**Kick-off: enclosed floor track with six-axis arm**

Machine builders who buy from us want one robot to serve a row of machines and blow long workpieces clean. They asked for a floor-mounted seventh axis, fully enclosed, with a six-axis arm on its carriage. They bolt it into their own lines, so it must arrive as a unit that they can level, plug in and run.

**Track**
- 6 m long over its ends; connectors may project. No more than 1.3 m wide on the floor.
- At least 4.2 m of usable travel, with a top speed of 1.4 m/s.
- The deck carries 800 kg, because some buyers will fit a heavier arm.
- The arm's mounting face is at most 900 mm above the floor.
- A loaded carriage that runs into either end at full speed must be caught without lasting damage.

**Arm**
- 20 kg at the flange, with the load's centre up to 100 mm ahead of it.
- At least 1.7 m of reach from the upright axis to the wrist centre.
- Tool flange to ISO 9409-1-40-4-M6. A compressed-air blowing tool comes with it.

**Site**
- Chips and dust fall on the track all day and must stay off its guides and drive. The line is fenced.
- Concrete floors are up to 20 mm out of level.
- The whole unit weighs under 2 t, for the customer's crane.
- 380 V supply, 3 kW for the track's servo, air at 6 bar. Drives and controls stand in a separate cabinet.

**Business**
- 120 units a year. This is a middle-priced product: cost matters, but a line stop costs the customer more.
- We are a steel fabrication and machining shop, and we buy in castings. Our press brake takes work of about a metre, and we have no gantry mill that could machine a 6 m frame.

The designer's answer:

**What the loads come to**

I estimate the carriage with its drive at 360 kg, so 1,160 kg moves with a full deck. That puts 1,160 × 9.81 / 4 = 2.8 kN on each of four guide blocks if the load is centred.

The arm adds a tilting moment. My link estimates are 36 kg for the lower arm, 35 kg for the elbow and 20 kg for forearm and wrist. Stretched level, with the payload 100 mm ahead of the flange, J2 holds 9.81 × (20 × 1.97 + 20 × 1.6 + 35 × 0.94 + 36 × 0.45) = 1.2 kN m. J2 stands 150 mm ahead of J1, which makes about 1.35 kN m at the deck. With the blocks 500 mm apart across the track and 650 mm along it, that adds up to 1.7 kN on one block when the arm points across a corner.

**Keeping chips out within 6 m**

Bellows are the obvious enclosure. If they fold to an eighth, 4.2 m of travel leaves 0.6 m of folds at each end. With a 0.89 m carriage that needs 6.3 m, so bellows lose.

I use fixed covers, with the carriage wrapping round them. Steel saddles, 24 mm thick, reach out through a slot on each side, and risers carry the deck above the top covers. Each slot is 69 mm high and is closed by a hanging brush standing on a level one. The top covers need holding without blocking the saddles, so T-shaped supports stand on the rear of the frame, inside the saddles' path, and pass 14 mm above them.

The covers are 2 mm steel and 1,494 mm long. That is too long for our brake, so they are roll-formed.

**A straight frame without a gantry mill**

Each side of the frame is a 120 × 80 × 5 tube welded on a 420 mm high, 4 mm channel. With 5.7 kN midway between feet 1,065 mm apart, the tube alone would sag about 0.35 mm. Tube and channel together sag about 0.02 mm, shear included.

Machining the whole frame in one pass is not open to us. I weld on short pads with 4 mm of stock: ten under the rails and five under the racks. After stress relief and straightening they are milled one by one, then ground in one clamping. A grinder that travels 5.7 m has yet to be found for this. The stock left beside each seat becomes the shoulder that locates rail or rack.

Twelve feet stand on anchored floor plates. An M20 screw levels each foot and two M20 studs hold it. There are 50 mm under the foot and the stud's nut takes 18, so a foot can drop 32 mm. It can rise further than that.

**Driving 1,160 kg at 1.4 m/s**

A 40 mm ball screw over 5 m whirls at about 440 rpm (22.4 × 51.5 / 5² = 46 rad/s). With a 40 mm lead it would need 2,100 rpm. A rack has no such limit.

The pinion has 28 teeth at 10 mm pitch, or 280 mm a turn. Behind a 10:1 reducer, 3,000 rpm gives 1.4 m/s. The 9.5 N m servo gives 9.5 × 10 / 0.0446 = 2.1 kN, which I rate at 2 kN after losses. The peak of 6 kN asks 267 N m of a reducer good for 368, and accelerates the full load at about 5 m/s².

Reducer, coupling, shaft, bearing and pinion are built on one plate at the bench. The unit is lowered clear of the rack, and a screw draws it into mesh. The pinion hangs 44 mm below its bearing. The peak tooth force bends the 35 mm journal with 66 MPa, and the helical teeth's end thrust can raise that to about 78.

**The ends of travel**

A full-speed run-in carries ½ × 1,160 × 1.4² = 1.1 kJ into two polyurethane buffers. I take 31 kN on each, an estimate still to be tested. Solid 50 mm posts back the buffers, and ribbed strikers on the carriage's side plates meet them. Past a slow-down switch, 300 mm before the buffers, anything over 250 mm/s starts a braked stop, which takes 225 mm from top speed.

**The arm, joint by joint**

A motor on J1's axis would block the cables' way. It stands on the base's tail instead and drives a hollow 100:1 cycloidal reducer by belt. At peak torque the belt pulls 1,020 N, against 1,900 allowed.

- **J1:** the stretched arm has about 210 kg m² of inertia, so the 2,600 N m peak accelerates it at about 12 rad/s².
- **J2:** needs 1.2 kN m; the drive is rated at 1.4 and its reducer at 1.47.
- **J3:** needs about 330 N m; rated at 470.
- **J4:** with the wrist bent it needs 20 × 9.81 × 0.225 = 44 N m plus the wrist's own weight; rated at 60. Its bearing sees about 210 N m of tilt, against 580.
- **J5:** needs the same 44 N m and a little more; rated at 50. This is the tightest joint.
- **J6:** its 30 N m holds 20 kg at 150 mm off the axis.

Base and turret are cast iron, because their mass lies near J1 and their stiffness counts most. Lower arm, elbow and fork are A356, sand cast like the iron, which suits 120 a year. The forearm is turned from 6061. The wrist's covers are printed in PA12.

The lower arm sits on one side of the shoulder, so every J1 start bends the shoulder sideways. A cast buttress carries that load down to the turret's disc, and the arm's inner wall thickens towards the hub.

**Cables, air and grease**

Connectors sit on the left end plate. The lines run along a tray inside the frame and enter a chain of 150 mm bend radius at mid-stroke. They leave through a clamp in the front brush and pass under the deck to the arm, the track's motor and the grease pump. Inside the arm they go through the hollow reducers. A pump on the carriage greases the blocks and a felt pinion that wipes the rack.

**Building and servicing it**

The frame is welded, machined and painted, closed from below with screwed sheets, then levelled on its feet. Rails, racks, blocks, chain and saddles follow, then supports, top covers and deck. The drive unit is lowered in, and the side covers and side plates close the track. The arm is built from the base outwards. The J1 belt is changed through a hatch in the base. Reaching the guides means unscrewing a 1.5 m cover section, not the whole enclosure.

**Check against the brief**

- **Length and width:** met. 6,000 mm over the end plates, with connectors 28 mm beyond; 1,140 mm over the floor plates, of 1,300 allowed.
- **Travel:** met. 4,690 mm between buffers and 4,630 mm between software limits, against 4,200.
- **Speed:** met, 1.4 m/s; in the last 300 mm before the buffers it is held to 0.25 m/s.
- **Deck load:** met by calculation. 800 kg bends the 24 mm deck with about 24 MPa, and the arm's tilting moment adds about 9; the steel yields at 345. A heavier arm's tilting moment must be asked of its buyer and checked on deck and blocks.
- **Mounting height:** met, 789 mm, or 809 above a spot 20 mm low, against 900.
- **End impact:** to be tested. Twice 31 kN brakes 1,160 kg at 53 m/s²; what that does to arm and guide blocks has to be worked out first.
- **Payload:** by calculation every joint's drive holds it, with little to spare at J5: the wrist's own weight adds about 2 N m to the load's 44, against 50. That joint's reducer is still to be tested at 50 N m.
- **Reach:** met. 150 + 940 + 800 = 1,890 mm, against 1,700.
- **Flange and blowing tool:** the tool is included. The flange has four M6 threads on a 40 mm circle, a 25 mm centring recess and a 6 mm dowel hole. The recess is only 4 mm deep, which is still to be checked against the standard, and deepened if it falls short.
- **Chips and dust:** missed for dust; chips to be tested. Brushes should stop chips, but fine dust and liquid can pass. Between the webs the frame would be open to dust from below over a width of 520 mm, so four 2 mm sheets close it; liquid drains through the 2 mm gaps between them. Before release, the frame still needs a fan that blows filtered air out through the brushes, which the model doesn't have. Its flow has to be worked out from what brushes and gaps leak, and then tested with fine dust; its filter adds upkeep.
- **Floor:** met. A foot can drop 32 mm, against 20.
- **Mass:** 1,830 kg estimated, to be confirmed by weighing. A sling under the beam could slip and drop the unit, so each end plate rises above the top covers in two ears with 20 mm holes, one over each tube. If only two of the four ears carry, each takes 9 kN, or 19 MPa beside its hole. Hung by its ends with the carriage in the middle, the frame bends with about 28 MPa. The ears are only 8 mm thick, so a spreader as long as the track has to keep the slings from leaning lengthwise; the crane carries its weight too. Under 2 t that leaves 170 kg for spreader and slings, which still have to be designed to suit.
- **Supply:** met. 380 V, a 3 kW track servo and 6 bar air; the cabinet stays separate.
- **Volume and cost:** the processes suit 120 a year; not costed, which must be done before release.
- **Line stops:** not shown; the life of guides, belts and brushes has to be worked out.

Three weak spots stay open. The deck is a plain plate on two rows of risers 900 mm apart, so the arm stretched sideways tilts it about 0.5 mrad, or 1 mm at the wrist; if buyers' machines can't take that, the deck must be thicker. In some headings the lower arm would meet J1's motor dome or the drive's housing at roughly 100° on J2, either way, and the deck's edge beyond about +130°, so software limits hold J2 within 90° either way in those headings, and below +120° in all others; the headings have yet to be mapped. Some edges of the large welded and cast parts are deburred by hand.

design.py (build123d, millimetres) builds the pieces and their assembly, and ends with product, the parts list, where each made piece names the folder of its shop programs. Its other words: bodies: what moves as one, the first standing still; joins: how the copies of a body hold; joints: a tree, each at 0 in the pose drawn; stops: copies that meet at the end of a range; couples: gears, screws, belts and cables; cables: drawn only; order: each copy with the way it comes from, and how far; show: about six seconds of the product at work; stands: false if it is held, hung or bolted down; mounted: what a wall, door or bench holds; bends: pressed aside as the other moves; digs: goes into the ground; carries: the load of its use; yearly: how many are made in a year; spec: the ratings, loads, sizes and flows of such a product; drives: what moves each axis; tools: tool points with their payload; tolerances: datums, sizes and fits that matter, by piece. Part 1 of 5:

FILE: design.py
"""Fully enclosed floor track (seventh axis), 6 m long, with a six-axis arm on its carriage."""

import math
from bisect import bisect
from functools import cache
from itertools import accumulate
from typing import NamedTuple

from build123d import *


UP, DOWN, RIGHT, LEFT, BACK, FRONT = (0, 0, 1), (0, 0, -1), (1, 0, 0), (-1, 0, 0), (0, 1, 0), (0, -1, 0)
STANDING, HANGING = (Align.CENTER, Align.CENTER, Align.MIN), (Align.CENTER, Align.CENTER, Align.MAX)
BOTH = (-1, 1)
PITCH = {4: 0.7, 5: 0.8, 6: 1, 8: 1.25, 10: 1.5, 12: 1.75, 14: 1.5, 16: 2, 20: 2.5, 25: 1.5, 36: 1.5}
TAP_DRILL = {4: 3.3, 5: 4.2, 6: 5, 8: 6.8, 10: 8.5, 12: 10.2, 14: 12.5, 16: 14, 20: 17.5, 25: 23.5, 36: 34.5}
CLEARANCE = {4: 4.5, 5: 5.5, 6: 6.6, 8: 9, 10: 11, 12: 13.5, 16: 17.5, 20: 22}
CAP_HEAD = {4: (7, 3), 5: (8.5, 4), 6: (10, 5), 8: (13, 6), 10: (16, 8), 12: (18, 10), 16: (24, 14)}  # ISO 4762: head, key
BUTTON_HEAD = {4: (7.6, 2.2, 2.5), 5: (9.5, 2.75, 3), 6: (10.5, 3.3, 4)}  # ISO 7380: head, height, key
WASHER = {6: (6.4, 12, 1.6), 10: (10.5, 20, 2), 12: (13, 24, 2.5)}  # ISO 7089
CLINCH_NUT = {4: (5.4, 7.9, 2), 6: (8.7, 11, 4)}  # self-clinching: shank, body, height
DRILL_POINT = 0.5 / math.tan(math.radians(59))  # length of a drill's point, in diameters
RUN_OUT = 2  # pitches drilled below a blind thread
LEAD_IN = 0.5  # chamfer on seats and spigots
EDGE_BREAK = 0.3  # on the cut edges of plates that a hand meets
SNUG = 0.012  # mean interference of bearing rings: shafts k5, housings N7
SLIP = 0.02  # mean play of a pilot, or of a bearing ring that floats
STOCK = 3  # machining stock on castings
DRAFT = 1.5
SLOPE = math.tan(math.radians(DRAFT))


class Holes(NamedTuple):
    """Like holes: "plain", "tapped" or "reamed", with their mouths at points on a face that looks toward out; sink is a counterbore (d, depth)."""
    kind: str
    d: float
    out: tuple
    points: list
    depth: float
    blind: bool = False
    sink: tuple = (0, 0)

    @property
    def drill_d(self):
        return {"plain": self.d, "reamed": self.d - 0.2, "tapped": TAP_DRILL.get(self.d)}[self.kind]

    @property
    def run_out(self):
        return RUN_OUT * PITCH[self.d] if self.kind == "tapped" else LEAD_IN


class Servo(NamedTuple):
    frame: float
    length: float
    flange_t: float
    pilot: float
    circle: float
    screw: int
    shaft_d: float
    shaft_l: float


class Gearing(NamedTuple):
    """A flanged reducer or actuator: its flange stands on z = 0, the body hangs below, nose and output rise above."""
    body_d: float
    body_l: float
    flange_d: float
    flange_t: float
    nose_d: float
    nose_z: float
    out_d: float
    out_z: float
    bore: float
    flange_screws: tuple  # size, circle, count
    out_screws: tuple


class Belt(NamedTuple):
    teeth: int  # of both pulleys
    pitch: float
    width: float
    t: float


def grid(xs, ys, zs):
    return [(x, y, z) for x in xs for y in ys for z in zs]


def pair(half, middle=0):
    return (middle - half, middle + half)


def spaced(count, pitch, middle=0):
    return [middle + (k - (count - 1) / 2) * pitch for k in range(count)]


def facing(at, out, x_dir=None):
    return Location(Plane(at, x_dir=x_dir, z_dir=out))


def bolt_circle(place, d, count, z=0):
    """Points on a circle about the z axis of place; the first lies half a step from its x axis."""
    return [tuple((place * Rot(0, 0, 360 * (k + 0.5) / count) * Pos(d / 2, 0, z)).position) for k in range(count)]


def way(place, direction=UP):
    """A direction of place, as seen from outside it."""
    return tuple(round(v, 9) + 0.0 for v in (place * Pos(*direction)).position - place.position)


# ---- Beam and feet
SLAB_Z = 120  # the face of the concrete; the anchors reach down to z = 0
LENGTH, END_T = 6000, 8
BEAM_L = LENGTH - 2 * END_T
BEAM_Y, BEAM_Z0, BEAM_Z1 = 320, SLAB_Z + 70, SLAB_Z + 570  # half width, underside, top
CHORD_W, CHORD_H, CHORD_T, CHORD_R = 120, 80, 5, 10
CHORD_Y, CHORD_Z, INNER_Y = BEAM_Y - CHORD_W / 2, BEAM_Z1 - CHORD_H / 2, BEAM_Y - CHORD_W
WEB_H, WEB_LEG, WEB_T, WEB_R = BEAM_Z1 - CHORD_H - BEAM_Z0, 60, 4, 6
RIB_T, RIB_Z, RIB_MARGIN, RIB_WINDOW = 6, BEAM_Z0 + 190, 12, (150, 90)
FOOT_X = spaced(6, 1065)
FOOT_L, FOOT_W, FOOT_T = 264, 170, 20
GUSSET_T, GUSSET_X = 6, 120
GUSSET_OUTLINE = [(0, 10), (10, 0), (162, 0), (162, 20), (42, 250), (27, 375), (0, 375)]
FLOOR_L, FLOOR_W, FLOOR_T, FLOOR_Y, FLOOR_CORNER = 356, 190, 20, 475, 25
STUD_X, STUD_Y, STUD_L, LEVEL_L = 62, 447, 210, 160
ANCHOR_X, ANCHOR_Y = 136, 525
END_GUSSET, END_GUSSET_LAND, END_GUSSET_Z = (150, 140), 15, BEAM_Z0 + 14
POST, BUFFER_D, BUFFER_L, BUFFER_X, BUFFER_Y, BUFFER_Z = 50, 80, 60, 2790, 435, BEAM_Z0 + 335
POST_L = BEAM_L / 2 - BUFFER_X - BUFFER_L
CRASH = 31000  # newtons on each buffer when the fully loaded carriage runs in at top speed

# ---- Guides and rack
RAIL_Y, RAIL_L, RAIL_W, RAIL_H, RAIL_PITCH = 250, 5600, 34, 29, 80  # size 35 profile rail
RAIL_PAD_L, PAD_GAP = RAIL_L // 5, 2
RAIL_PAD_W, RAIL_PAD_T, RAIL_PAD_Y, RACK_PAD_W, RACK_PAD_T, RACK_PAD_Y = 45, 16, 247, 30, 11, 295
DATUM_H = 4  # the stock on the pads, and so the height of the shoulders that rails and racks are pushed against
RAIL_Z, RACK_Z = BEAM_Z1 + RAIL_PAD_T, BEAM_Z1 + RACK_PAD_T
BLOCK_X, BLOCK_W, BLOCK_H, BLOCK_L, BLOCK_STEEL_L, BLOCK_FLANGE_T = 325, 100, 48, 138, 106, 18
MODULE, TOOTH_PITCH, PRESSURE_ANGLE, BACKLASH = 3, 10, 20, 0.2  # normal module, transverse pitch
HELIX = math.acos(math.pi * MODULE / TOOTH_PITCH)
FLANK = math.atan(math.tan(math.radians(PRESSURE_ANGLE)) / math.cos(HELIX))
PINION_TEETH, PINION_W, FELT_TEETH = 28, 30, 18
PINION_R, FELT_R = (teeth * TOOTH_PITCH / math.tau for teeth in (PINION_TEETH, FELT_TEETH))
DRIVE_X, DRIVE_Y = -300, 360  # the pinion's axis on the carriage
PITCH_Y = DRIVE_Y - PINION_R
FELT_X, FELT_Y = DRIVE_X - 90, PITCH_Y + FELT_R
RACK_L, RACK_W, RACK_HOLE_Y = 1000, 29, -17
RACK_X, RACK_HOLE_X, RACK_DOWEL_X, RACK_DOWEL = spaced(5, RACK_L, DRIVE_X - 50), spaced(8, 125), pair(465), (8, 35)

# ---- Covers
SHEET_T, SHEET_R, BRACKET_T, BRACKET_R = 2, 2, 4, 5
COVER_PITCH, SEAM_GAP, SEAM_SCREW = BEAM_L / 4, 2, 30
COVER_L, COVER_X = COVER_PITCH - SEAM_GAP, spaced(4, COVER_PITCH)
COVER_SCREW_X = pair(COVER_PITCH / 2 - SEAM_SCREW)
UNDERSIDE_W, UNDERSIDE_SCREW_X, UNDERSIDE_SCREW_Y = 580, (COVER_SCREW_X[0], 0, COVER_SCREW_X[1]), 275
TOP_Y, TOP_Z, TOP_FOLD, TOP_SCREW_Y = 315, SLAB_Z + 711, 20, 235
SIDE_Y, SIDE_INNER_Y, SIDE_Z0, SIDE_Z1, SIDE_CHAMFER, SIDE_SCREW_Z = 466, 384, SLAB_Z + 473, SLAB_Z + 622, 32, 22
END_SHOULDER_Y, END_PROUD = 345, 5
LIFT_Z, LIFT_D, LIFT_EAR = TOP_Z + 30, 20, (80, 30)  # the end plates' ears for shackles: width, and height above the hole's middle
SIDE_RETURN_Y = BEAM_Y + 5
BRUSH_Y, BRUSH_Z, BRUSH_BACK, BRUSH_PLATE_H = TOP_Y - 3 * SHEET_T, TOP_Z - 29, (-8, 16), 16
BRISTLE_T, BRUSH_LEAN, LEVEL_BRUSH_Y, LEVEL_BRUSH_Z = 1.5, 12, (310, 410), SIDE_Z1 - 5
BRACKET_L, BRACKET_H, SIDE_BRACKET_T, SUPPORT_LUG_T = 96, 60, 6, 10
SUPPORT_Y, SUPPORT_ARM_Z, SUPPORT_POST_Y = 300, TOP_Z - 43, (70, 180)
LAST_STATION = BEAM_L / 2 - 2 * SEAM_SCREW
SUPPORT_X = [-LAST_STATION, *spaced(7, COVER_PITCH / 2), LAST_STATION]
BRACKET_X = [-LAST_STATION, *spaced(3, COVER_PITCH), LAST_STATION]

# ---- Carriage
CARRIAGE_X, CARRIAGE_L = 2305, 890
HALF_STROKE = BUFFER_X - CARRIAGE_L / 2
DECK_Y, DECK_Z, DECK_T, DECK_LAND, DECK_LAND_W = 475, SLAB_Z + 770, 24, 1, 60
OPENING, OPENING_AT = (190, 130), (-230, -322)
SIDE_PLATE_T, SIDE_PLATE_H, SIDE_PLATE_SCREW_X = 8, 455, (-355, -90, 0, 90, 355)
SIDE_DOWEL, SIDE_DOWEL_X = (12, 24), pair(420)  # they take the buffers' blow, 20 kN each
STRIKER, STRIKER_T, STRIKER_H = 100, 10, 90
SADDLE_T, SADDLE_STEP, SADDLE_Y, SADDLE_BRIDGE_Y = 24, 4, 195, 415
SADDLE_RELIEF = 1  # the drive side is the datum: the cable saddle's shoulder stands clear of its blocks
SADDLE_Z = RAIL_Z + BLOCK_H - SADDLE_STEP
SADDLE_TOP = SADDLE_Z + SADDLE_T
RISER_L, RISER_W, RISER_H = 190, 50, DECK_Z - DECK_T + DECK_LAND - SADDLE_TOP
RISER_X, RISER_Y = (-BLOCK_X, 0, BLOCK_X), DECK_Y - RISER_W / 2
RISER_ROW, RISER_OUTER_ROW = grid((-80, 0, 80), [-12], [RISER_H]), grid(pair(55), [10], [RISER_H])
RISER_DOWEL, RISER_DOWEL_Y = (12, 120), RISER_OUTER_ROW[0][1]
SADDLE_GAP_X = BLOCK_X - RISER_L / 2
ARM_X, SEAT_L, SEAT_W, SEAT_T = 105, 350, 380, 19
PUMP_AT, PUMP_SIZE = (ARM_X, 300), (130, 80, 200)
ARM_CABLE_D, ARM_CABLE_X, GROMMET_D = 110, -295, 40

# ---- Track drive: reducer, coupling, shaft, bearing and pinion are one unit on the plate that sets the mesh
TRACK_MOTOR, TRACK_RATIO = Servo(130, 255, 12, 110, 145, 8, 22, 55), 10
PLANETARY_D, PLANETARY_L, PLANETARY_PILOT, PLANETARY_PILOT_L, PLANETARY_CIRCLE, PLANETARY_SHAFT_L = 115, 135, 110, 12, 130, 65
PLATE_L, PLATE_W, PLATE_T, PLATE_LAND = 176, 160, 24, 90
PLATE_TOP = DECK_Z + PLATE_T
PLATE_CLAMP_HOLES = Holes("plain", 13.5, UP, grid(pair(74), pair(60), [PLATE_T]), PLATE_T)  # wide, to set the mesh
ADJUSTER, ADJUSTER_Y = (70, 20, 25), -106
DRIVE_SLIDE, DECK_WAY_D, SADDLE_WAY_D = 8, 120, 100  # the unit is lowered clear of the rack, and then slid into mesh
SHAFT_D, JOURNAL_D, COLLAR, KEY = 32, 35, (40, 6), (28, 10, 8)  # DIN 6885 key
SUPPORT_BEARING, BEARING_Z, BEARING_FLOAT = (JOURNAL_D, 62, 14), SIDE_Z1 + 10, 1  # 6007
QUILL_D, QUILL_BORE, QUILL_PILOT, QUILL_FLANGE, QUILL_CIRCLE, QUILL_LIP = 76, 63, 72, (108, 14), 92, (50, 3)
QUILL_L = DECK_Z - BEARING_Z + BEARING_FLOAT + QUILL_LIP[1]
COUPLING_D, COUPLING_L, COUPLING_Z = 55, 80, PLATE_TOP - PLANETARY_SHAFT_L - 1
SHAFT_L, JOURNAL_L = COUPLING_Z - 1 - RACK_Z, BEARING_Z + SUPPORT_BEARING[2] - RACK_Z
KEY_Z, KEY_FLOOR = SHAFT_L - 20, SHAFT_D / 2 - 5
SLEEVE_D = 60
HOUSING_L, HOUSING_W, HOUSING_H, LID_H, LID_PLAY = 180, 170, 425, 90, 0.5
SOCKET_X, SOCKET_Z, SOCKET_D, SOCKET_WAY_D, PLUG_L = -85, 290, 25, 44, 45
PLUG_REACH = {25: 28, 36: 34}
MOTOR_CABLE_X = DRIVE_X + SOCKET_X - PLUG_REACH[SOCKET_D]
GROMMET_XY = [(MOTOR_CABLE_X, DRIVE_Y - 8), (ARM_X, DRIVE_Y + 12)]  # the motor cable, and the pump's lines

# ---- Cable chain and switches
CHAIN_Y, CHAIN_W, CHAIN_H, CHAIN_R, CHAIN_END_L, CHAIN_WALL = -110, 131, 50, 150, 80, 8
TRAY_W, TRAY_H, TRAY_T = 140, 40, 2
CHAIN_Z0 = RIB_Z + TRAY_T + CHAIN_H / 2
CHAIN_Z1 = CHAIN_Z0 + 2 * CHAIN_R
CHAIN_FIXED_X, CHAIN_BEND_X, CHAIN_STUBS = 0, CARRIAGE_X + BLOCK_X + 130, (360, 60)
INLET, INLET_H, INLET_FLANGE_T, INLET_Z = (110, 40), 28, 4, {"power": CHAIN_Z0 + 45, "signal": CHAIN_Z0 + 135}  # size 24B
LUG_T, LUG_L, UNION_D, UNION_L = 1, 20, 14, (18, 22)
SHELF_L, SHELF_T, SHELF_Y, SHELF_Z = 140, 5, SHEET_T / 2 - TOP_Y, SIDE_Z1 + 2
CLAMP, CLAMP_X, DECK_CLAMP_X, DECK_CLAMP_Y = (122, 16, 22), -158, -98, (-200, 150)
LANES = {  # each line's diameter, and its place in the chain and in the clamps
    "wrist power": (13, 42), "main power": (18, 25), "air": (8, 11), "arm signal": (13, -1), "track": (14, -16), "pump": (6, -28),
    "left block": (4, -35), "right block": (4, -42)}
FLAG_Y, FLAG_W, FLAG_L, FLAG_Z = -288, 30, 340, BEAM_Z1 + 16
SWITCH, HOME_X, OVERTRAVEL, SLOW_DOWN = (40, 26, 12), -1900, 20, 300  # the last two: the way left to the buffers when the flag reaches a switch
SWITCH_X = sorted([HOME_X, *[edge + s * (HALF_STROKE - left) for s, edge in zip(BOTH, (SADDLE_GAP_X - FLAG_L, SADDLE_GAP_X))
    for left in (OVERTRAVEL, SLOW_DOWN)]])

# ---- Arm: links, pose and units
SHOULDER_X, SHOULDER_Z, LOWER_ARM_L, FOREARM_L, FLANGE_X = 150, 630, 940, 800, 125
HEADING, DROOP, TOOL_ROLL = 68, 24, 20
J1_RANGE, J2_RANGE, J3_RANGE = pair(170), (-105, 145), (-120, 150)
BIG_MOTOR = Servo(130, 190, 12, 110, 145, 8, 22, 55)  # J1 and J2
ELBOW_MOTOR = Servo(100, 152, 10, 95, 115, 6, 19, 45)
WRIST_MOTOR = Servo(60, 110, 6, 50, 70, 4, 14, 30)
BIG_GEAR = Gearing(250, 45, 290, 25, 244, 45, 200, 55, 60, (10, 270, 12), (12, 160, 8))  # J1 and J2
ELBOW_GEAR = Gearing(188, 38, 222, 20, 180, 35, 145, 43, 40, (8, 204, 8), (10, 112, 6))
ROLL_GEAR = Gearing(110, 70, 146, 15, 118, 48, 100, 56, 32, (6, 132, 8), (6, 60, 8))
BEND_GEAR = Gearing(44, 3, 92, 8, 70, 26, 50, 32, 0, (4, 81, 6), (5, 32, 8))
FLANGE_GEAR = Gearing(80, 70, 98, 10, 78, 16, 50, 22, 15, (4, 89, 6), (6, 40, 4))  # ISO 9409-1-40-4-M6
RATIO = {"J1": 100, "J2": 140, "J3": 120, "J5": 100}
J1_INPUT, J2_INPUT, J2_INPUT_ANGLE, J3_INPUT, INPUT_WAY_D, INPUT_DEPTH = 70, 100, 30, 73, 32, 38
INPUT_SEAL, INPUT_WEB = {"J2": (35, 42, 4), "J3": (30, 37, 4)}, 11  # shaft seals; what an input gear's screw draws onto its shaft's end
J1_BELT, J5_BELT = Belt(25, 8, 21, 6), Belt(24, 5, 12, 3)  # J1's peak torque pulls 1020 N
J4_SOCKETS, J6_SOCKETS, SMALL_SOCKET = grid(pair(10), [30], [-ROLL_GEAR.body_l]), grid([-8], pair(15), [-FLANGE_GEAR.body_l]), (12, 8)
STOP_PIN, STOP_COLLAR, STOP_LUG_W, STOP_LUG_ANGLE = (30, 28), (26, 12), 24, 10  # a stop's lug stands so far past its axis's range
# Zeros: on J1 to J3 the stop pin's ground collar is jogged against a gauge pin in the other link; on J4 and J5 the gauge pin goes through both links;
# on J6 a gauge on the flange's dowel is laid against the wrist body's flat. J2 then leans ahead by its stop pin's angle. The gauges are tools
GAUGE_D = 6
GAUGE_OFFSET = (STOP_COLLAR[0] + GAUGE_D) / 2
PILOT_PLAY = 0.0007  # what a reducer's spigots are under size, as a share of their diameter
DOWEL_POSITION = 0.025  # the zone for a dowel hole's axis, from its pilot
DIAMOND_LAND, DIAMOND_ANGLE, DIAMOND_STEP, DIAMOND_PRESS = 1.5, 60, 2, 0.028  # a diamond pin's shank is a step under its head, and H7/s6 in its hole
COVER_WALL, WRIST_COVER_WALL, EAR_D, EAR_T = 4, 3, 18, 4
EAR_SPOT = (14, 1.5)  # the spot face under a cover screw's head, which leaves EAR_T
EAR_H = EAR_T + EAR_SPOT[1]

# base: z = 0 on the seat
BASE_FOOT, BASE_FOOT_T, BASE_R, BASE_H, BASE_WALL, BASE_CEILING = (316, 350), 25, 150, 310, 10, 283
BASE_PAD = (176, 316, 235)
DOME_X, DOME_R, DOME_Z0, DOME_Z1 = -290, 91, 245, 480
TAIL_X, TAIL_W0, TAIL_W1, TAIL_R, TAIL_CEILING = -390, 212, 196, 56, 229
J1_FACE, J1_PULLEY_Z, J1_PLATE, J1_PLATE_R, BELT_TAKE_UP = 305, 197, (126, 164, 10), 84, 4
J1_AT = facing((0, 0, J1_FACE + BIG_GEAR.out_z), DOWN, LEFT)
DOME_AT = Pos(DOME_X, 0, DOME_Z0)
J1_MOTOR_AT = DOME_AT * facing((0, 0, J1_PLATE[2]), DOWN, RIGHT)
DOME_CABLE_X, HATCH_X, HATCH_Z, HATCH_D, HATCH_COVER_D = DOME_X - 75, -232, 150, 130, 164
TAIL_LEAN = (TAIL_W0 - TAIL_W1) / 2 / (DOME_Z0 + 2 * STOCK)
HATCH_AT = facing((HATCH_X, TAIL_W0 / 2 - (HATCH_Z + STOCK) * TAIL_LEAN, HATCH_Z), (0, 1, TAIL_LEAN), RIGHT)
SIGHT_X, SIGHT_Z, SIGHT_D, SIGHT_COVER = -265, 180, 56, (70, 90)
SIGHT_AT = facing((SIGHT_X, (SIGHT_Z + STOCK) * TAIL_LEAN - TAIL_W0 / 2, SIGHT_Z), (0, -1, TAIL_LEAN), RIGHT)
BASE_SOCKETS = {"main power": (36, 0, 135), "wrist power": (25, -32, 76), "arm signal": (25, 32, 76), "air": (UNION_D, 17, 22)}  # thread, y, z
J1_STOP_R = 172

# turret: same origin as the base, x ahead, y to the left; rows are (y, z0, z1, x0, x1, fullness, x of the highest point)
DISC_OUTLINE = [(158, 312), (175, 358), (175, 408), (110, 427), (0, 432)]
SKIRT_R, SHOULDER_FACE, SHOULDER_SEAT, SHOULDER_LIP, SHOULDER_BARREL_R = 148, 35, -45, -90, 160
SHOULDER_RIM = (441, 812, -52, 320, 2.1, 95)
PEDESTAL_OUTLINE = [(-150, 395), (140, 395), (185, 520), (-25, 640)]
BUTTRESS_OUTLINE = [(60, 360), (152, 360), (226, 530), (60, 530)]  # carries the shoulder's barrel down onto the disc
BUTTRESS_Y = SHOULDER_LIP + 6
STOP_LUG_OUTLINE = [(150, 309), (192, 309), (192, 350), (165, 380), (150, 380)]
SHOULDER_COVER_ROWS = [(SHOULDER_FACE, *SHOULDER_RIM), (95, 447, 786, -49, 290, 2.1, 92), (150, 459, 742, -43, 245, 2.13, 80),
    (194, 479, 698, -33, 194, 2.25, 66),
                       (220, 502, 661, -14, 152, 2.3, 62), (232, 536, 624, 19, 110, 2.3, 62)]
J2_AT = facing((SHOULDER_X, SHOULDER_SEAT, SHOULDER_Z), FRONT, LEFT) * Rot(0, 0, J2_INPUT_ANGLE)
J2_MOTOR_AT = J2_AT * Pos(J2_INPUT, 0, SHOULDER_SEAT - SHOULDER_FACE)
SHOULDER_WINDOW, SHOULDER_WINDOW_D, WINDOW_D = (10, SHOULDER_FACE, 695), 60, 40

# lower arm: x from J2 to J3, z outward from the arm's middle plane; rows are (x, half width, z0, z1)
LOWER_ARM_ROWS = [(-155, 155, 97, 172), (10, 155, 97, 172), (160, 126, 96, 184), (320, 100, 82, 192), (500, 90, 76, 190), (700, 88, 83, 174),
    (850, 100, 87, 153), (930, 108, 87, 148), (1048, 108, 87, 148)]
LOWER_ARM_MID, LOWER_ARM_WALL, PILOT_DEPTH = 122, 8, 6
HAUNCH_R, HAUNCH_Z = 260, 92  # from here the inner wall thickens towards J2's hub
BUMPER_AT = (785, 52, 82)
BUMPER_ANGLE = math.degrees(math.atan2(BUMPER_AT[1], BUMPER_AT[0] - LOWER_ARM_L))  # about J3, from the forearm stretched out
J2_STOP_R, J2_STOP_ANGLE = 180, 30  # behind the arm's middle line, so that the turret's lugs clear the motor dome
J2_STOP_AT = tuple(Vector(J2_STOP_R, 0, 86).rotate(Axis.Z, J2_STOP_ANGLE))
STOP_BOSSES = [(at, 40, 36) for at in (BUMPER_AT, J2_STOP_AT)]  # place, diameter, depth


class Hub(NamedTuple):
    x: float
    gear: Gearing
    face: float  # where the reducer's output bears
    wall: float
    opening_d: float
    cap_d: float
    cap_z: float


# elbow: origin on J3, x along the forearm, y to the left
ELBOW_FACE, ELBOW_SEAT, ELBOW_LIP, ELBOW_BARREL_R, NOSE_X, NOSE_R = 18, -47, -80, 126, 320, 75
ELBOW_RIM = (-158, 158, -241, 133, 2.7, -110)
ELBOW_COVER_ROWS = [(ELBOW_FACE, *ELBOW_RIM), (70, -155, 153, -236, 114, 2.72, -110), (116, -149, 141, -226, 76, 2.8, -106),
    (150, -137, 120, -202, 34, 2.8, -99),
                    (169, -110, 90, -170, -2, 2.8, -92), (177, -72, 54, -134, -36, 2.8, -85)]
NOSE_ROWS = [(50, -116, 116, -42, 13, 2.6, 0), (145, -102, 102, -60, 15, 2.4, 0), (230, -82, 82, -74, 72, 2, 0),
    (NOSE_X + STOCK, -NOSE_R, NOSE_R, -NOSE_R, NOSE_R, 2, 0)]
NOSE_ROOM_ROWS = [(70, -94, 94, -26, 2, 2.6, -8), (160, -84, 84, -48, 7, 2.4, -8), (244, -62, 62, -59, 59, 2, 0), (NOSE_X - 18, -58, 58, -58, 58, 2, 0)]
J3_LUG_R, J3_LUG_H, J3_LUG_ANGLE = 175, BUMPER_AT[2] - STOP_COLLAR[1] - 2, 11  # the lugs that meet the bumper past each end of J3's range
J3_LUGS = [facing((0, 0, 0), FRONT, RIGHT) * Rot(0, 0, BUMPER_ANGLE + limit + s * J3_LUG_ANGLE) for s, limit in zip(BOTH, J3_RANGE)]
J3_AT = facing((0, ELBOW_SEAT, 0), FRONT, LEFT)
J3_MOTOR_AT = J3_AT * Pos(J3_INPUT, 0, ELBOW_SEAT - ELBOW_FACE)
J4_AT = facing((NOSE_X, 0, 0), RIGHT, BACK)
ELBOW_WINDOW, ELBOW_HATCH_X, ELBOW_HATCH = (30, ELBOW_FACE, 100), -176, (64, 160)
HUBS = (Hub(0, BIG_GEAR, BIG_GEAR.out_z - SHOULDER_SEAT, 20, 190, 226, 184), Hub(LOWER_ARM_L, ELBOW_GEAR, ELBOW_GEAR.out_z - ELBOW_SEAT, 16, 136, 170, 154))
CAP_T, SPOT = 4, 2

# forearm: both pieces turned about z
ADAPTER_T, SPIGOT_L, REAR_SPIGOT_D, FRONT_SPIGOT_D, SPIGOT_PLAY = 16, 4, 82, 90, 0.07
FORK_L = 250
TUBE_L = FOREARM_L - FORK_L - NOSE_X - ROLL_GEAR.out_z - ADAPTER_T
TUBE_BORE, TUBE_D0, TUBE_D1, TUBE_FLANGE_T, TUBE_FILLET, TUBE_CIRCLE, NECK_D, NECK_CIRCLE = 80, 110, 94, 12, 3, 128, 126, 110
FOREARM_DOWEL = (6, 20)

# wrist: origin on J5, x ahead, z to the left
FORK_R, FORK_Z, FORK_GAP_Z, FORK_GAP_X, FORK_HEEL_X, FORK_HEEL_Y, FORK_HEEL_R = 60, 70, 52, -116, -236, 68, 30
J5_MOTOR_X, MOTOR_POCKET, FORK_BORE, MOTOR_PLATE, J5_PULLEY_Z = -165, (76, 96), TUBE_BORE, (116, 70, 5), FORK_Z + 13
FORK_SEAT_X, FORK_SEAT, FORK_KEY_D = -207, (92, 16, 40), 14  # the fork's screws are driven from the front, onto seats in the motor's pocket
BELT_COVER_H, CABLE_COVER_H = 35, 35
WRIST_D, WRIST_FLAT, WRIST_X0, WRIST_X1, WRIST_ROUND = 116, 46, -42, FLANGE_X - FLANGE_GEAR.out_z, 24
WRIST_NOSE_D, WRIST_ROOM_D, WRIST_ROOM_X, WRIST_WAY_D, WRIST_WALL = 104, 60, -24, 42, 9
WRIST_BEARING, WRIST_RELIEF = (45, 58, 7), (55, 8.5)  # 61809
TRUNNION_D, TRUNNION_BORE, TRUNNION_FLANGE, TRUNNION_CIRCLE = 48, 32, (76, 6), 62
J5_AT = facing((0, 0, FORK_Z + BEND_GEAR.flange_t), DOWN, RIGHT)
J5_MOTOR_AT = Pos(J5_MOTOR_X, 0, FORK_Z)
J6_AT = facing((WRIST_X1, 0, 0), RIGHT, UP)
NECK_AT = facing((-FORK_L, 0, 0), LEFT, UP)

# tool: z ahead from the flange
LANCE, LANCE_WALL, LANCE_R, LANCE_L, HOLDER_T, HOLDER_PLUG, HOLDER_RECESS, GUN_Z = 60, 3, 6, 251, 9, 20, 3, 223
AIR_PORT, FITTING_L, SWIVEL_L, NOZZLE_D, GUN_L = 8, 18, 26, 2, 80

# ---- Holes of the track
RAIL_HOLES = Holes("plain", 9, UP, grid(spaced(RAIL_L // RAIL_PITCH, RAIL_PITCH), [0], [RAIL_H]), RAIL_H, sink=(14, 12))
RAIL_PAD_HOLES = Holes("tapped", 8, UP, grid(spaced(RAIL_PAD_L // RAIL_PITCH, RAIL_PITCH), [RAIL_Y - RAIL_PAD_Y], [RAIL_PAD_T]), RAIL_PAD_T)
RACK_HOLES = Holes("plain", 10, UP, grid(RACK_HOLE_X, [RACK_HOLE_Y], [RACK_W]), RACK_W, sink=(15, 9))
RACK_DOWEL_HOLES = Holes("reamed", RACK_DOWEL[0], UP, grid(RACK_DOWEL_X, [RACK_HOLE_Y], [RACK_W]), RACK_W)
RACK_PAD_HOLES, RACK_PAD_DOWEL_HOLES = (
    Holes(kind, d, UP, grid(row, [PITCH_Y + RACK_HOLE_Y - RACK_PAD_Y], [RACK_PAD_T]), RACK_PAD_T)
    for kind, d, row in (("tapped", 8, RACK_HOLE_X), ("reamed", RACK_DOWEL[0], RACK_DOWEL_X)))
RAIL_DATUM_Y, RACK_DATUM_Y = RAIL_Y - RAIL_W / 2 - RAIL_PAD_Y, PITCH_Y + MODULE - RACK_W - RACK_PAD_Y
BLOCK_HOLES = Holes("tapped", 10, UP, grid(pair(31), pair(41), [BLOCK_H]), BLOCK_FLANGE_T)
FOOT_HOLES = Holes("plain", CLEARANCE[20], UP, grid(pair(STUD_X), [STUD_Y - BEAM_Y], [FOOT_T]), FOOT_T)
LEVEL_HOLE = Holes("tapped", 20, UP, [(0, STUD_Y - BEAM_Y, FOOT_T)], FOOT_T)
STUD_HOLES = Holes("tapped", 20, UP, grid(pair(STUD_X), [STUD_Y - FLOOR_Y], [FLOOR_T]), FLOOR_T)
ANCHOR_HOLES = Holes("plain", 18, UP, grid(pair(ANCHOR_X), [ANCHOR_Y - FLOOR_Y], [FLOOR_T]), FLOOR_T)
# Rib and end plate are screwed to the mill's plate by these; the stop posts close the end plate's
RIB_CLAMP_HOLES = Holes("plain", CLEARANCE[6], UP, grid(pair(RAIL_Y), [BEAM_Z0 + WEB_H / 2], [RIB_T]), RIB_T)
END_CLAMP_HOLES = Holes("plain", CLEARANCE[6], UP, grid(pair(BUFFER_Y), [BUFFER_Z], [END_T]), END_T)
LIFT_HOLES = Holes("plain", LIFT_D, UP, grid(pair(CHORD_Y), [LIFT_Z], [END_T]), END_T)
POST_HOLE = Holes("tapped", 12, UP, [(0, 0, POST_L)], 24, blind=True)
INLET_HOLES = Holes("tapped", 5, DOWN, [point for z in INLET_Z.values() for point in grid(pair(65, CHAIN_Y), pair(16, z), [0])], END_T)
INLET_HOSE_HOLE = Holes("tapped", UNION_D, DOWN, [(CHAIN_Y + 120, INLET_Z["signal"], 0)], END_T)
EARTH_HOLE = Holes("tapped", 6, UP, [(INLET_HOSE_HOLE.points[0][0], INLET_Z["power"], END_T)], END_T)
TOP_COVER_HOLES = Holes("plain", 8, UP, grid((COVER_SCREW_X[0], 0, COVER_SCREW_X[1]), pair(TOP_SCREW_Y), [0]), SHEET_T)
SIDE_COVER_HOLES = Holes("plain", 8, BACK, grid(COVER_SCREW_X, [0], pair(SIDE_SCREW_Z)), SHEET_T)
UNDERSIDE_HOLES = Holes("plain", 6.5, DOWN, grid(UNDERSIDE_SCREW_X, pair(UNDERSIDE_SCREW_Y), [-SHEET_T]), SHEET_T)
WEB_UNDERSIDE_HOLES = Holes("tapped", 5, FRONT, [(x + u, -WEB_H / 2, BEAM_Y - UNDERSIDE_SCREW_Y) for x in COVER_X for u in UNDERSIDE_SCREW_X], WEB_T)
BRACKET_COVER_HOLES = Holes("tapped", 6, BACK, grid(pair(SEAM_SCREW), [SIDE_Y - SHEET_T - BEAM_Y], pair(SIDE_SCREW_Z)), SIDE_BRACKET_T)
SUPPORT_TOP_HOLES = Holes("plain", CLINCH_NUT[6][0], UP, grid(spaced(3, SEAM_SCREW), pair(TOP_SCREW_Y), [TOP_Z - SHEET_T - CHORD_Z]), BRACKET_T)
SUPPORT_BRUSH_HOLES = [Holes("tapped", 5, (0, s, 0), grid(pair(SEAM_SCREW), [s * BRUSH_Y], [BRUSH_Z - CHORD_Z]), BRACKET_T) for s in BOTH]
BRUSH_HOLES = Holes("plain", 6.5, BACK, grid(COVER_SCREW_X + pair(SEAM_SCREW), [SHEET_T], [0]), SHEET_T)
BRUSH_PLATE_HOLES = Holes("plain", CLEARANCE[5], UP, grid(pair(SEAM_SCREW), [0], [SHEET_T]), SHEET_T)
SUPPORT_LUG_Y = INNER_Y - BRACKET_L / 2
SUPPORT_LUG_HOLES = Holes("tapped", 8, UP, grid(pair(33, -4), pair(18), [SUPPORT_LUG_T]), SUPPORT_LUG_T)
SUPPORT_FOOT_HOLES = Holes("plain", 9, RIGHT, [(BRACKET_T - BRACKET_L / 2, SUPPORT_LUG_Y + y, z) for y, z, _ in SUPPORT_LUG_HOLES.points], BRACKET_T)
SWITCH_HOLES = Holes("plain", 4.5, UP, grid(pair(14), [0], [SWITCH[2]]), SWITCH[2], sink=(8, 5))
CHORD_SWITCH_HOLES = Holes("tapped", 4, UP, [(u - x, -FLAG_Y - CHORD_Y, CHORD_H / 2) for x in SWITCH_X for u, _, _ in SWITCH_HOLES.points], CHORD_T)
CHORD_VENT = Holes("plain", 6, DOWN, [(0, -CHORD_W / 4, -CHORD_H / 2)], CHORD_T)  # the end plates close the tube
CHAIN_END_HOLES = Holes("plain", 6.6, UP, grid([-CHAIN_END_L / 4], pair(45), [BRACKET_T - CHAIN_H / 2]), BRACKET_T)
TRAY_HOLES = Holes("plain", 6.6, UP, [(CHAIN_FIXED_X + x, y, TRAY_T) for x, y, _ in CHAIN_END_HOLES.points], TRAY_T)

# ---- Holes of the carriage
DECK_SCREW_XY = [(x + u, RISER_Y + v) for x in RISER_X for u, v, _ in RISER_ROW + RISER_OUTER_ROW * bool(x)]
RISER_HOLES = Holes("plain", CLEARANCE[12], UP, RISER_ROW + RISER_OUTER_ROW, RISER_H)
RISER_DOWEL_HOLE = Holes("reamed", RISER_DOWEL[0], UP, [(0, RISER_DOWEL_Y, RISER_H)], RISER_H)
SADDLE_DOWEL_HOLES = Holes("reamed", RISER_DOWEL[0], UP, grid(pair(BLOCK_X), [RISER_Y + RISER_DOWEL_Y], [SADDLE_T]), SADDLE_T)
DECK_RISER_DOWEL_HOLES = Holes("reamed", RISER_DOWEL[0], UP, grid(pair(BLOCK_X), pair(RISER_Y + RISER_DOWEL_Y), [0]), DECK_T)
SADDLE_BLOCK_HOLES = Holes("plain", 11, UP, [(x + u, RAIL_Y + v, SADDLE_T) for x in pair(BLOCK_X) for u, v, _ in BLOCK_HOLES.points], SADDLE_T, sink=(18, 11))
SADDLE_RISER_HOLES = Holes("tapped", 12, UP, [(x, y, SADDLE_T) for x, y in DECK_SCREW_XY], SADDLE_T)
BEARING_HOUSING_HOLES = Holes("plain", CLEARANCE[8], DOWN, bolt_circle(Pos(), QUILL_CIRCLE, 6, -QUILL_FLANGE[1]), QUILL_FLANGE[1])
SADDLE_FELT_HOLE = Holes("tapped", 8, UP, [(FELT_X, FELT_Y, SADDLE_T)], SADDLE_T)
CHAIN_BRACKET_HOLES = Holes("plain", 9, BACK, grid(pair(12), [BRACKET_T], [0]), BRACKET_T)
CHAIN_BRACKET_Z = CHAIN_Z1 + CHAIN_H / 2 - SADDLE_Z - SADDLE_T / 2
CHAIN_HEAD_HOLES = Holes("plain", 6.6, UP, [(x, SADDLE_Y + CHAIN_Y + y, CHAIN_BRACKET_Z + BRACKET_T) for x, y, _ in CHAIN_END_HOLES.points], BRACKET_T)
SADDLE_CHAIN_HOLES = Holes("tapped", 8, FRONT, [(x - BLOCK_X, SADDLE_Y, SADDLE_T / 2) for x, _, _ in CHAIN_BRACKET_HOLES.points], 16, blind=True)
FLAG_HOLES = Holes("plain", 5.5, RIGHT, grid([BRACKET_T], pair(7), [0]), BRACKET_T)
SHELF_HOLES = Holes("plain", 5.5, RIGHT, [(SHELF_T, y, z) for _, y, z in FLAG_HOLES.points], SHELF_T)
SADDLE_FLAG_HOLES = [Holes("tapped", 5, (-s, 0, 0), [(s * SADDLE_GAP_X, y - middle, SADDLE_T / 2) for _, y, _ in FLAG_HOLES.points], 12, blind=True)
    for s, middle in zip(BOTH, (FLAG_Y, SHELF_Y))]
CLAMP_HOLES = Holes("plain", 5.5, UP, grid(pair(54), [0], [CLAMP[2]]), CLAMP[2], sink=(9, 7))
SHELF_CLAMP_HOLES = Holes("tapped", 5, DOWN, [(SADDLE_GAP_X + CLAMP_X + x, 0, SHELF_Z - SADDLE_Z - SADDLE_T / 2) for x, _, _ in CLAMP_HOLES.points], SHELF_T)
DECK_CLAMP_HOLES = Holes("tapped", 5, DOWN, grid([DECK_CLAMP_X + x for x, _, _ in CLAMP_HOLES.points], DECK_CLAMP_Y, [-DECK_T]), 10, blind=True)
SADDLE_EARTH_HOLE = Holes("tapped", 6, FRONT, [(SADDLE_GAP_X + 40, SADDLE_Y, SADDLE_T / 2)], 12, blind=True)
BASE_HOLES = Holes("plain", CLEARANCE[16], UP, grid(pair(128), pair(148), [BASE_FOOT_T]), BASE_FOOT_T, sink=(28, SPOT))
DOWEL_XY, DOWEL_D, DOWEL_L = [(100, 160), (100, -160)], 10, 50
# Seat plate and arm base are located by the first dowel, in a hole, and clocked by the second, in a slot that points at the first
DOWEL_SLOT_L, SLOT_PILOT_D, BASE_SLOT_DEPTH = 13, 9, 18
DOWEL_SLOT_ENDS = [(DOWEL_XY[1][0], y) for y in pair((DOWEL_SLOT_L - DOWEL_D) / 2, DOWEL_XY[1][1])]
SEAT_HOLES = Holes("plain", CLEARANCE[16], UP, [(x, y, SEAT_T) for x, y, _ in BASE_HOLES.points], SEAT_T)
SEAT_DOWEL_HOLE = Holes("reamed", DOWEL_D, UP, [(*DOWEL_XY[0], SEAT_T)], SEAT_T)
SEAT_SLOT_PILOT = Holes("plain", SLOT_PILOT_D, UP, [(*DOWEL_XY[1], SEAT_T)], SEAT_T)
ADJUSTER_HOLES = Holes("plain", 9, UP, grid(pair(23), [0], [ADJUSTER[2]]), ADJUSTER[2])
ADJUSTER_SCREW_HOLE = Holes("plain", 9, FRONT, [(0, -ADJUSTER[1] / 2, PLATE_T / 2)], ADJUSTER[1])
PUMP_HOLES = Holes("plain", 9, UP, grid(pair(54), [0], [6]), 6)
DECK_HOLES = Holes("plain", CLEARANCE[12], UP, [(x, s * y, 0) for s in BOTH for x, y in DECK_SCREW_XY], DECK_T, sink=(20, 12.5))
DECK_EDGE_HOLES = [Holes("tapped", 10, (0, s, 0), grid(SIDE_PLATE_SCREW_X, [s * DECK_Y], [-DECK_T / 2]), 16, blind=True) for s in BOTH]
DECK_SIDE_DOWEL_HOLES = [
    Holes("reamed", SIDE_DOWEL[0], (0, s, 0), grid(SIDE_DOWEL_X, [s * DECK_Y], [-DECK_T / 2]), SIDE_DOWEL[1] - SIDE_PLATE_T, blind=True) for s in BOTH]
DECK_ARM_HOLES = Holes("tapped", 16, UP, [(ARM_X + x, y, 0) for x, y, _ in BASE_HOLES.points], DECK_T)
DECK_DOWEL_HOLES = Holes("reamed", DOWEL_D, UP, [(ARM_X + x, y, 0) for x, y in DOWEL_XY], DECK_T)
DECK_DRIVE_HOLES = Holes("tapped", 10, UP, [(DRIVE_X + x, DRIVE_Y + y, 0) for x, y, _ in PLATE_CLAMP_HOLES.points], DECK_T)
DECK_SMALL_HOLES = Holes("tapped", 8, UP, [(DRIVE_X + x, DRIVE_Y + ADJUSTER_Y, 0) for x, _, _ in ADJUSTER_HOLES.points] + [(PUMP_AT[0] + x, PUMP_AT[1], 0)
    for x, _, _ in PUMP_HOLES.points], DECK_T)
SIDE_PLATE_HOLES = Holes("plain", 11, UP, grid(SIDE_PLATE_SCREW_X, [-DECK_T / 2], [SIDE_PLATE_T]), SIDE_PLATE_T)
SIDE_DOWEL_HOLES = Holes("reamed", SIDE_DOWEL[0], UP, grid(SIDE_DOWEL_X, [-DECK_T / 2], [SIDE_PLATE_T]), SIDE_PLATE_T)
PLANETARY_HOLES = Holes("tapped", 8, DOWN, bolt_circle(Pos(), PLANETARY_CIRCLE, 4), 14, blind=True)
PLANETARY_MOTOR_HOLES = Holes("tapped", 8, UP, bolt_circle(Pos(), TRACK_MOTOR.circle, 4, PLANETARY_L), 16, blind=True)
PLATE_HOLES = Holes("plain", 9, DOWN, PLANETARY_HOLES.points, PLATE_T, sink=(15, 9))
PLATE_RECESS = PLANETARY_PILOT_L + 0.5
PLATE_QUILL_HOLES = Holes("tapped", 8, DOWN, [(x, y, 0) for x, y, _ in BEARING_HOUSING_HOLES.points], PLATE_T - PLATE_RECESS)
MOTOR_SOCKET_HOLE = Holes("tapped", SOCKET_D, LEFT, [(SOCKET_X, 0, PLATE_T + PLANETARY_L - SOCKET_Z)], 14)
PLATE_PULL_HOLE = Holes("tapped", 8, FRONT, [(0, -PLATE_W / 2, PLATE_T / 2)], 17, blind=True)
PLATE_SIDE_HOLES = [Holes("tapped", 5, (s, 0, 0), grid([s * PLATE_L / 2], pair(35), [PLATE_T / 2]), 12, blind=True) for s in BOTH]
HOUSING_HOLES = [Holes("plain", 5.5, taps.out, [(x * HOUSING_L / PLATE_L, y, z) for x, y, z in taps.points], SHEET_T) for taps in PLATE_SIDE_HOLES]
LID_L, LID_W, LID_SCREW_Z = HOUSING_L + 2 * SHEET_T, HOUSING_W + 2 * (SHEET_T + LID_PLAY), -60
LID_Z = HOUSING_H + SHEET_T + SHEET_R
LID_HOLES = [Holes("plain", 4.5, (s, 0, 0), grid([s * LID_L / 2], pair(50), [LID_SCREW_Z]), SHEET_T) for s in BOTH]
HOUSING_LID_HOLES = [Holes("plain", CLINCH_NUT[4][0], holes.out, [(x * HOUSING_L / LID_L, y, LID_Z + z) for x, y, z in holes.points], SHEET_T)
    for holes in LID_HOLES]


# ---- Holes of the arm
def motor_holes(motor):
    return Holes("plain", CLEARANCE[motor.screw], DOWN, bolt_circle(Pos(), motor.circle, 4, -motor.flange_t), motor.flange_t)


def motor_taps(motor, place, depth):
    return Holes("tapped", motor.screw, way(place, DOWN), bolt_circle(place, motor.circle, 4), depth)


def flange_holes(gear, out=UP):
    size, circle, count = gear.flange_screws
    return Holes("plain", CLEARANCE[size], out, bolt_circle(Pos(), circle, count, gear.flange_t * (out == UP)), gear.flange_t)


def flange_taps(gear, place, depth, out=UP):
    size, circle, count = gear.flange_screws
    return Holes("tapped", size, way(place, out), bolt_circle(place, circle, count, gear.flange_t * (out == DOWN)), depth, blind=True)


def output_taps(gear):
    size, circle, count = gear.out_screws
    return Holes("tapped", size, UP, bolt_circle(Pos(), circle, count, gear.out_z), 2 * size, blind=True)


def output_holes(gear, place, wall, sink=(0, 0)):
    """Screw holes through a wall that lies on a reducer's output at the origin of place."""
    size, circle, count = gear.out_screws
    return Holes("plain", CLEARANCE[size], way(place), bolt_circle(place, circle, count, wall), wall, sink=sink)


def output_dowel(gear):
    size, circle, _ = gear.out_screws
    return Holes("reamed", size, UP, [(-circle / 2, 0, gear.out_z)], size, blind=True)


def grease_ports(gear):
    _, circle, count = gear.out_screws
    return Holes("tapped", 8, UP, bolt_circle(Rot(0, 0, 360 / count - 90), circle, 2, gear.out_z), 10, blind=True)


def shaft_end_tap(motor):
    return Holes("tapped", 6, UP, [(0, 0, motor.shaft_l)], 16, blind=True)


def output_ways(gear, place, wall):
    """The dowel's hole, and the ways to the grease plugs, through a wall that lies on the output of a reducer at place."""
    return [Holes(kind, d, way(place), [tuple((place * Pos(x, y, z + wall)).position) for x, y, z in holes.points], wall)
        for holes, kind, d in ((output_dowel(gear), "reamed", gear.out_screws[0] - DIAMOND_STEP), (grease_ports(gear), "plain", 12))]


def ear_points(rim, y, angles):
    """Screw places just outside a cover's rim."""
    z0, z1, x0, x1, n, mid = rim
    points = []
    for angle in angles:
        c, s = math.cos(math.radians(angle)), math.sin(math.radians(angle))
        r = ((c / ((x1 if c > 0 else x0) - mid)) ** n + abs(2 * s / (z1 - z0)) ** n) ** (-1 / n) + EAR_D / 2
        points.append((round(mid + r * c), y, round((z0 + z1) / 2 + r * s)))
    return points


def above(taps, t, sink=(0, 0)):
    """Clearance holes in a piece t thick that lies on these tapped holes."""
    return Holes("plain", CLEARANCE[taps.d], taps.out, [tuple(Vector(p) + Vector(taps.out) * t) for p in taps.points], t, sink=sink)


BASE_DOWEL_HOLE = Holes("reamed", DOWEL_D, DOWN, [(*DOWEL_XY[0], 0)], BASE_FOOT_T)
BASE_SLOT_PILOT = Holes("plain", SLOT_PILOT_D, DOWN, [(*DOWEL_XY[1], 0)], BASE_FOOT_T)
BASE_GUARD_HOLES = Holes("tapped", 4, DOWN, grid(pair(60, -260), pair((TAIL_W0 - BASE_WALL) / 2), [0]), 10, blind=True)
BASE_GEAR_HOLES = output_holes(BIG_GEAR, J1_AT * Pos(0, 0, BIG_GEAR.out_z), J1_FACE - BASE_CEILING, (24, SPOT))
BASE_MOTOR_HOLES = Holes("tapped", 6, UP, grid(pair(16, DOME_X), pair(72), [DOME_Z0]), DOME_Z0 - TAIL_CEILING)
J1_PLATE_HOLES = motor_taps(BIG_MOTOR, Pos(), J1_PLATE[2])
HATCH_HOLES = Holes("plain", 5.5, UP, bolt_circle(Pos(), (HATCH_D + HATCH_COVER_D) / 2, 4, SHEET_T), SHEET_T)
BASE_HATCH_HOLES = Holes("tapped", 5, way(HATCH_AT), [tuple((HATCH_AT * Pos(x, y)).position) for x, y, _ in HATCH_HOLES.points], BASE_WALL + 1)
BASE_DOME_HOLES = Holes("tapped", 5, UP, bolt_circle(DOME_AT, 2 * DOME_R + EAR_D, 4), 10, blind=True)
BASE_CABLE_HOLES = Holes("plain", 14, UP, grid([DOME_CABLE_X], pair(11), [DOME_Z0]), DOME_Z0 - TAIL_CEILING + 4)
BASE_CLAMP_HOLE = Holes("tapped", 6, DOWN, [(-175, -60, TAIL_CEILING)], DOME_Z0 - TAIL_CEILING)
BASE_SOCKET_HOLES = {name: Holes("tapped", d, LEFT, [(TAIL_X + (z - d / 2) * SLOPE, y, z)], BASE_WALL + 2) for name, (d, y, z) in BASE_SOCKETS.items()}
SIGHT_HOLES = Holes("plain", CLEARANCE[4], UP, grid(pair(24), pair(36), [SHEET_T]), SHEET_T)
BASE_SIGHT_HOLES = Holes("tapped", 4, way(SIGHT_AT), [tuple((SIGHT_AT * Pos(x, y)).position) for x, y, _ in SIGHT_HOLES.points], BASE_WALL + 1)

BASE_GEAR_WAYS = output_ways(BIG_GEAR, J1_AT, J1_FACE - BASE_CEILING)
BASE_GAUGE_HOLE = Holes("reamed", GAUGE_D, RIGHT, [(BASE_R - 8, GAUGE_OFFSET, BASE_H - 7)], 14, blind=True)
TURRET_STOP_HOLE = Holes("tapped", 16, DOWN, [(J1_STOP_R, 0, DISC_OUTLINE[0][1])], 22, blind=True)
TURRET_GAUGE_HOLE = Holes("reamed", GAUGE_D, UP, [(SHOULDER_X + GAUGE_OFFSET, SHOULDER_LIP + 10, SHOULDER_Z + SHOULDER_BARREL_R)], 15)
TURRET_J1_HOLES = flange_taps(BIG_GEAR, J1_AT, 20)
TURRET_J2_HOLES = flange_taps(BIG_GEAR, J2_AT, 24)
TURRET_MOTOR_HOLES = motor_taps(BIG_MOTOR, J2_MOTOR_AT, 18)
TURRET_COVER_HOLES = Holes("tapped", 5, BACK, ear_points(SHOULDER_RIM, SHOULDER_FACE, (40, 135, 222, 332)), 12, blind=True)
TURRET_EARTH_HOLE = Holes("tapped", 6, BACK, [(110, SHOULDER_FACE, 750)], 11, blind=True)
TURRET_CLAMP_HOLE = TURRET_EARTH_HOLE._replace(points=[(75, SHOULDER_FACE, 705)])
HUB_HOLES = [output_holes(hub.gear, Pos(hub.x, 0, hub.face), hub.wall + SPOT, (2 * hub.gear.out_screws[0] + 1, SPOT)) for hub in HUBS]
HUB_WAYS = [output_ways(hub.gear, Pos(hub.x, 0, hub.face - hub.gear.out_z), hub.wall + SPOT) for hub in HUBS]
HUB_EARTH_HOLE = Holes("tapped", 6, UP, [(-50, 0, HUB_HOLES[0].points[0][2])], 11, blind=True)
HUB_CLAMP_HOLE = HUB_EARTH_HOLE._replace(points=[(-x, y, z) for x, y, z in HUB_EARTH_HOLE.points])
HUB_CAP_HOLES = [Holes("tapped", 5, UP, bolt_circle(Pos(hub.x, 0, hub.cap_z), (hub.opening_d + hub.cap_d) / 2, 6), 11, blind=True) for hub in HUBS]
BUMPER_HOLE = TURRET_STOP_HOLE._replace(points=[BUMPER_AT])
J2_STOP_HOLE = TURRET_STOP_HOLE._replace(points=[J2_STOP_AT])
ELBOW_J3_HOLES = flange_taps(ELBOW_GEAR, J3_AT, 21)
ELBOW_J4_HOLES = flange_taps(ROLL_GEAR, J4_AT, 13)
ELBOW_MOTOR_HOLES = motor_taps(ELBOW_MOTOR, J3_MOTOR_AT, 14)
ELBOW_COVER_HOLES = Holes("tapped", 5, BACK, ear_points(ELBOW_RIM, ELBOW_FACE, (30, 135, 235, 315)), 12, blind=True)
ELBOW_EARTH_HOLE = Holes("tapped", 6, BACK, [(-55, ELBOW_FACE, 100)], 14)
ELBOW_CLAMP_HOLE = ELBOW_EARTH_HOLE._replace(points=[(14, ELBOW_FACE, 52)])
ELBOW_GAUGE_HOLE = Holes("reamed", GAUGE_D, DOWN, [(GAUGE_OFFSET - BUMPER_AT[1], ELBOW_LIP + 7, 4 - ELBOW_BARREL_R)], 17)  # for the forearm set square
J4_GAUGE_X = -ROLL_GEAR.flange_screws[1] / 2
NOSE_GAUGE_HOLE = Holes("reamed", GAUGE_D, RIGHT, [(NOSE_X, J4_GAUGE_X, 0)], 10, blind=True)
ROLL_GAUGE_WAY = Holes("plain", CLEARANCE[GAUGE_D], UP, [(J4_GAUGE_X, 0, ROLL_GEAR.flange_t)], ROLL_GEAR.flange_t)
ADAPTER_HOLES = output_holes(ROLL_GEAR, Pos(), ADAPTER_T + SPIGOT_L, (11, 9))
ADAPTER_RIM_HOLES = Holes("plain", CLEARANCE[6], DOWN, bolt_circle(Pos(), TUBE_CIRCLE, 8, -SPIGOT_L), ADAPTER_T + SPIGOT_L, sink=(11, 7))
ADAPTER_DOWEL_HOLE = output_ways(ROLL_GEAR, Pos(0, 0, -ROLL_GEAR.out_z), ADAPTER_T + SPIGOT_L)[0]
ADAPTER_PIN_HOLES = Holes("reamed", GAUGE_D, UP, grid((TUBE_CIRCLE / 2, J4_GAUGE_X), [0], [ADAPTER_T]), ADAPTER_T + SPIGOT_L)  # dowel, gauge
ADAPTER_EARTH_HOLE = Holes("tapped", 6, UP, [(ROLL_GEAR.out_screws[1] / 2, 0, ADAPTER_T + SPIGOT_L)], 11, blind=True)
TUBE_REAR_HOLES = Holes("tapped", 6, DOWN, [(x, y, 0) for x, y, _ in ADAPTER_RIM_HOLES.points], TUBE_FLANGE_T)
TUBE_PIN_HOLES = Holes("reamed", GAUGE_D, DOWN, [(x, y, 0) for x, y, _ in ADAPTER_PIN_HOLES.points], TUBE_FLANGE_T)
TUBE_FRONT_HOLES = Holes("tapped", 8, UP, bolt_circle(Pos(), NECK_CIRCLE, 4, TUBE_L), TUBE_FLANGE_T)
TUBE_DOWEL_HOLE = Holes("reamed", FOREARM_DOWEL[0], UP, [(NECK_CIRCLE / 2, 0, TUBE_L)], TUBE_FLANGE_T)
FORK_DOWEL_HOLE = Holes("reamed", FOREARM_DOWEL[0], LEFT, [(-FORK_L, 0, NECK_CIRCLE / 2)], 11, blind=True)
FORK_NECK_HOLES = Holes("plain", CLEARANCE[8], RIGHT, bolt_circle(NECK_AT, NECK_CIRCLE, 4, -FORK_L - FORK_SEAT_X), FORK_L + FORK_SEAT_X)
FORK_KEY_HOLES = Holes("plain", FORK_KEY_D, RIGHT, [(FORK_GAP_X, y, z) for _, y, z in FORK_NECK_HOLES.points], 22)
FORK_TRUNNION_HOLES = Holes("tapped", 4, DOWN, bolt_circle(Pos(), TRUNNION_CIRCLE, 4, -FORK_Z), 11, blind=True)
FORK_GAUGE_HOLE = Holes("reamed", GAUGE_D, DOWN, [(33, 27, -FORK_Z)], FORK_Z - FORK_GAP_Z)
WRIST_GAUGE_HOLE = Holes("reamed", GAUGE_D, DOWN, [(*FORK_GAUGE_HOLE.points[0][:2], -WRIST_FLAT)], 8, blind=True)
TRUNNION_HOLES = Holes("plain", CLEARANCE[4], DOWN, [(x, y, -TRUNNION_FLANGE[1]) for x, y, _ in FORK_TRUNNION_HOLES.points], TRUNNION_FLANGE[1])
FORK_GEAR_HOLES = flange_taps(BEND_GEAR, J5_AT, 11, DOWN)
FORK_PLATE_HOLES = Holes("tapped", 5, UP, grid(pair(48, J5_MOTOR_X), pair(26), [FORK_Z]), 11, blind=True)
FORK_COVER_HOLES = [Holes("tapped", 4, (0, 0, s), grid([-185], pair(56), [s * FORK_Z]) + grid([-40], pair(50), [s * FORK_Z]), 11, blind=True) for s in BOTH]
MOTOR_PLATE_HOLES = motor_taps(WRIST_MOTOR, Pos(), MOTOR_PLATE[2])
WRIST_GEAR_HOLES = Holes("plain", 5.5, DOWN, bolt_circle(Pos(), *BEND_GEAR.out_screws[1:], WRIST_FLAT - WRIST_WALL), WRIST_WALL)
WRIST_PILOT_HOLE = Holes("reamed", 12, UP, [(0, 0, WRIST_FLAT)], WRIST_WALL)
WRIST_J6_HOLES = flange_taps(FLANGE_GEAR, J6_AT, 12)
HOLDER_HOLES = output_holes(FLANGE_GEAR, Pos(), HOLDER_T + HOLDER_PLUG, (11, 18))
HOLDER_PORTS = [Holes("tapped", AIR_PORT, out, [(0, 0, z)], 13, blind=True) for out, z in ((DOWN, 0), (UP, HOLDER_T + HOLDER_PLUG))]  # their bores meet
TOOL_DOWEL, TOOL_DOWEL_HEAD = (6, 16), 6
FLANGE_DOWEL_HOLE = Holes("reamed", TOOL_DOWEL[0], UP, [(FLANGE_GEAR.out_screws[1] / 2, 0, FLANGE_GEAR.out_z)], 7)
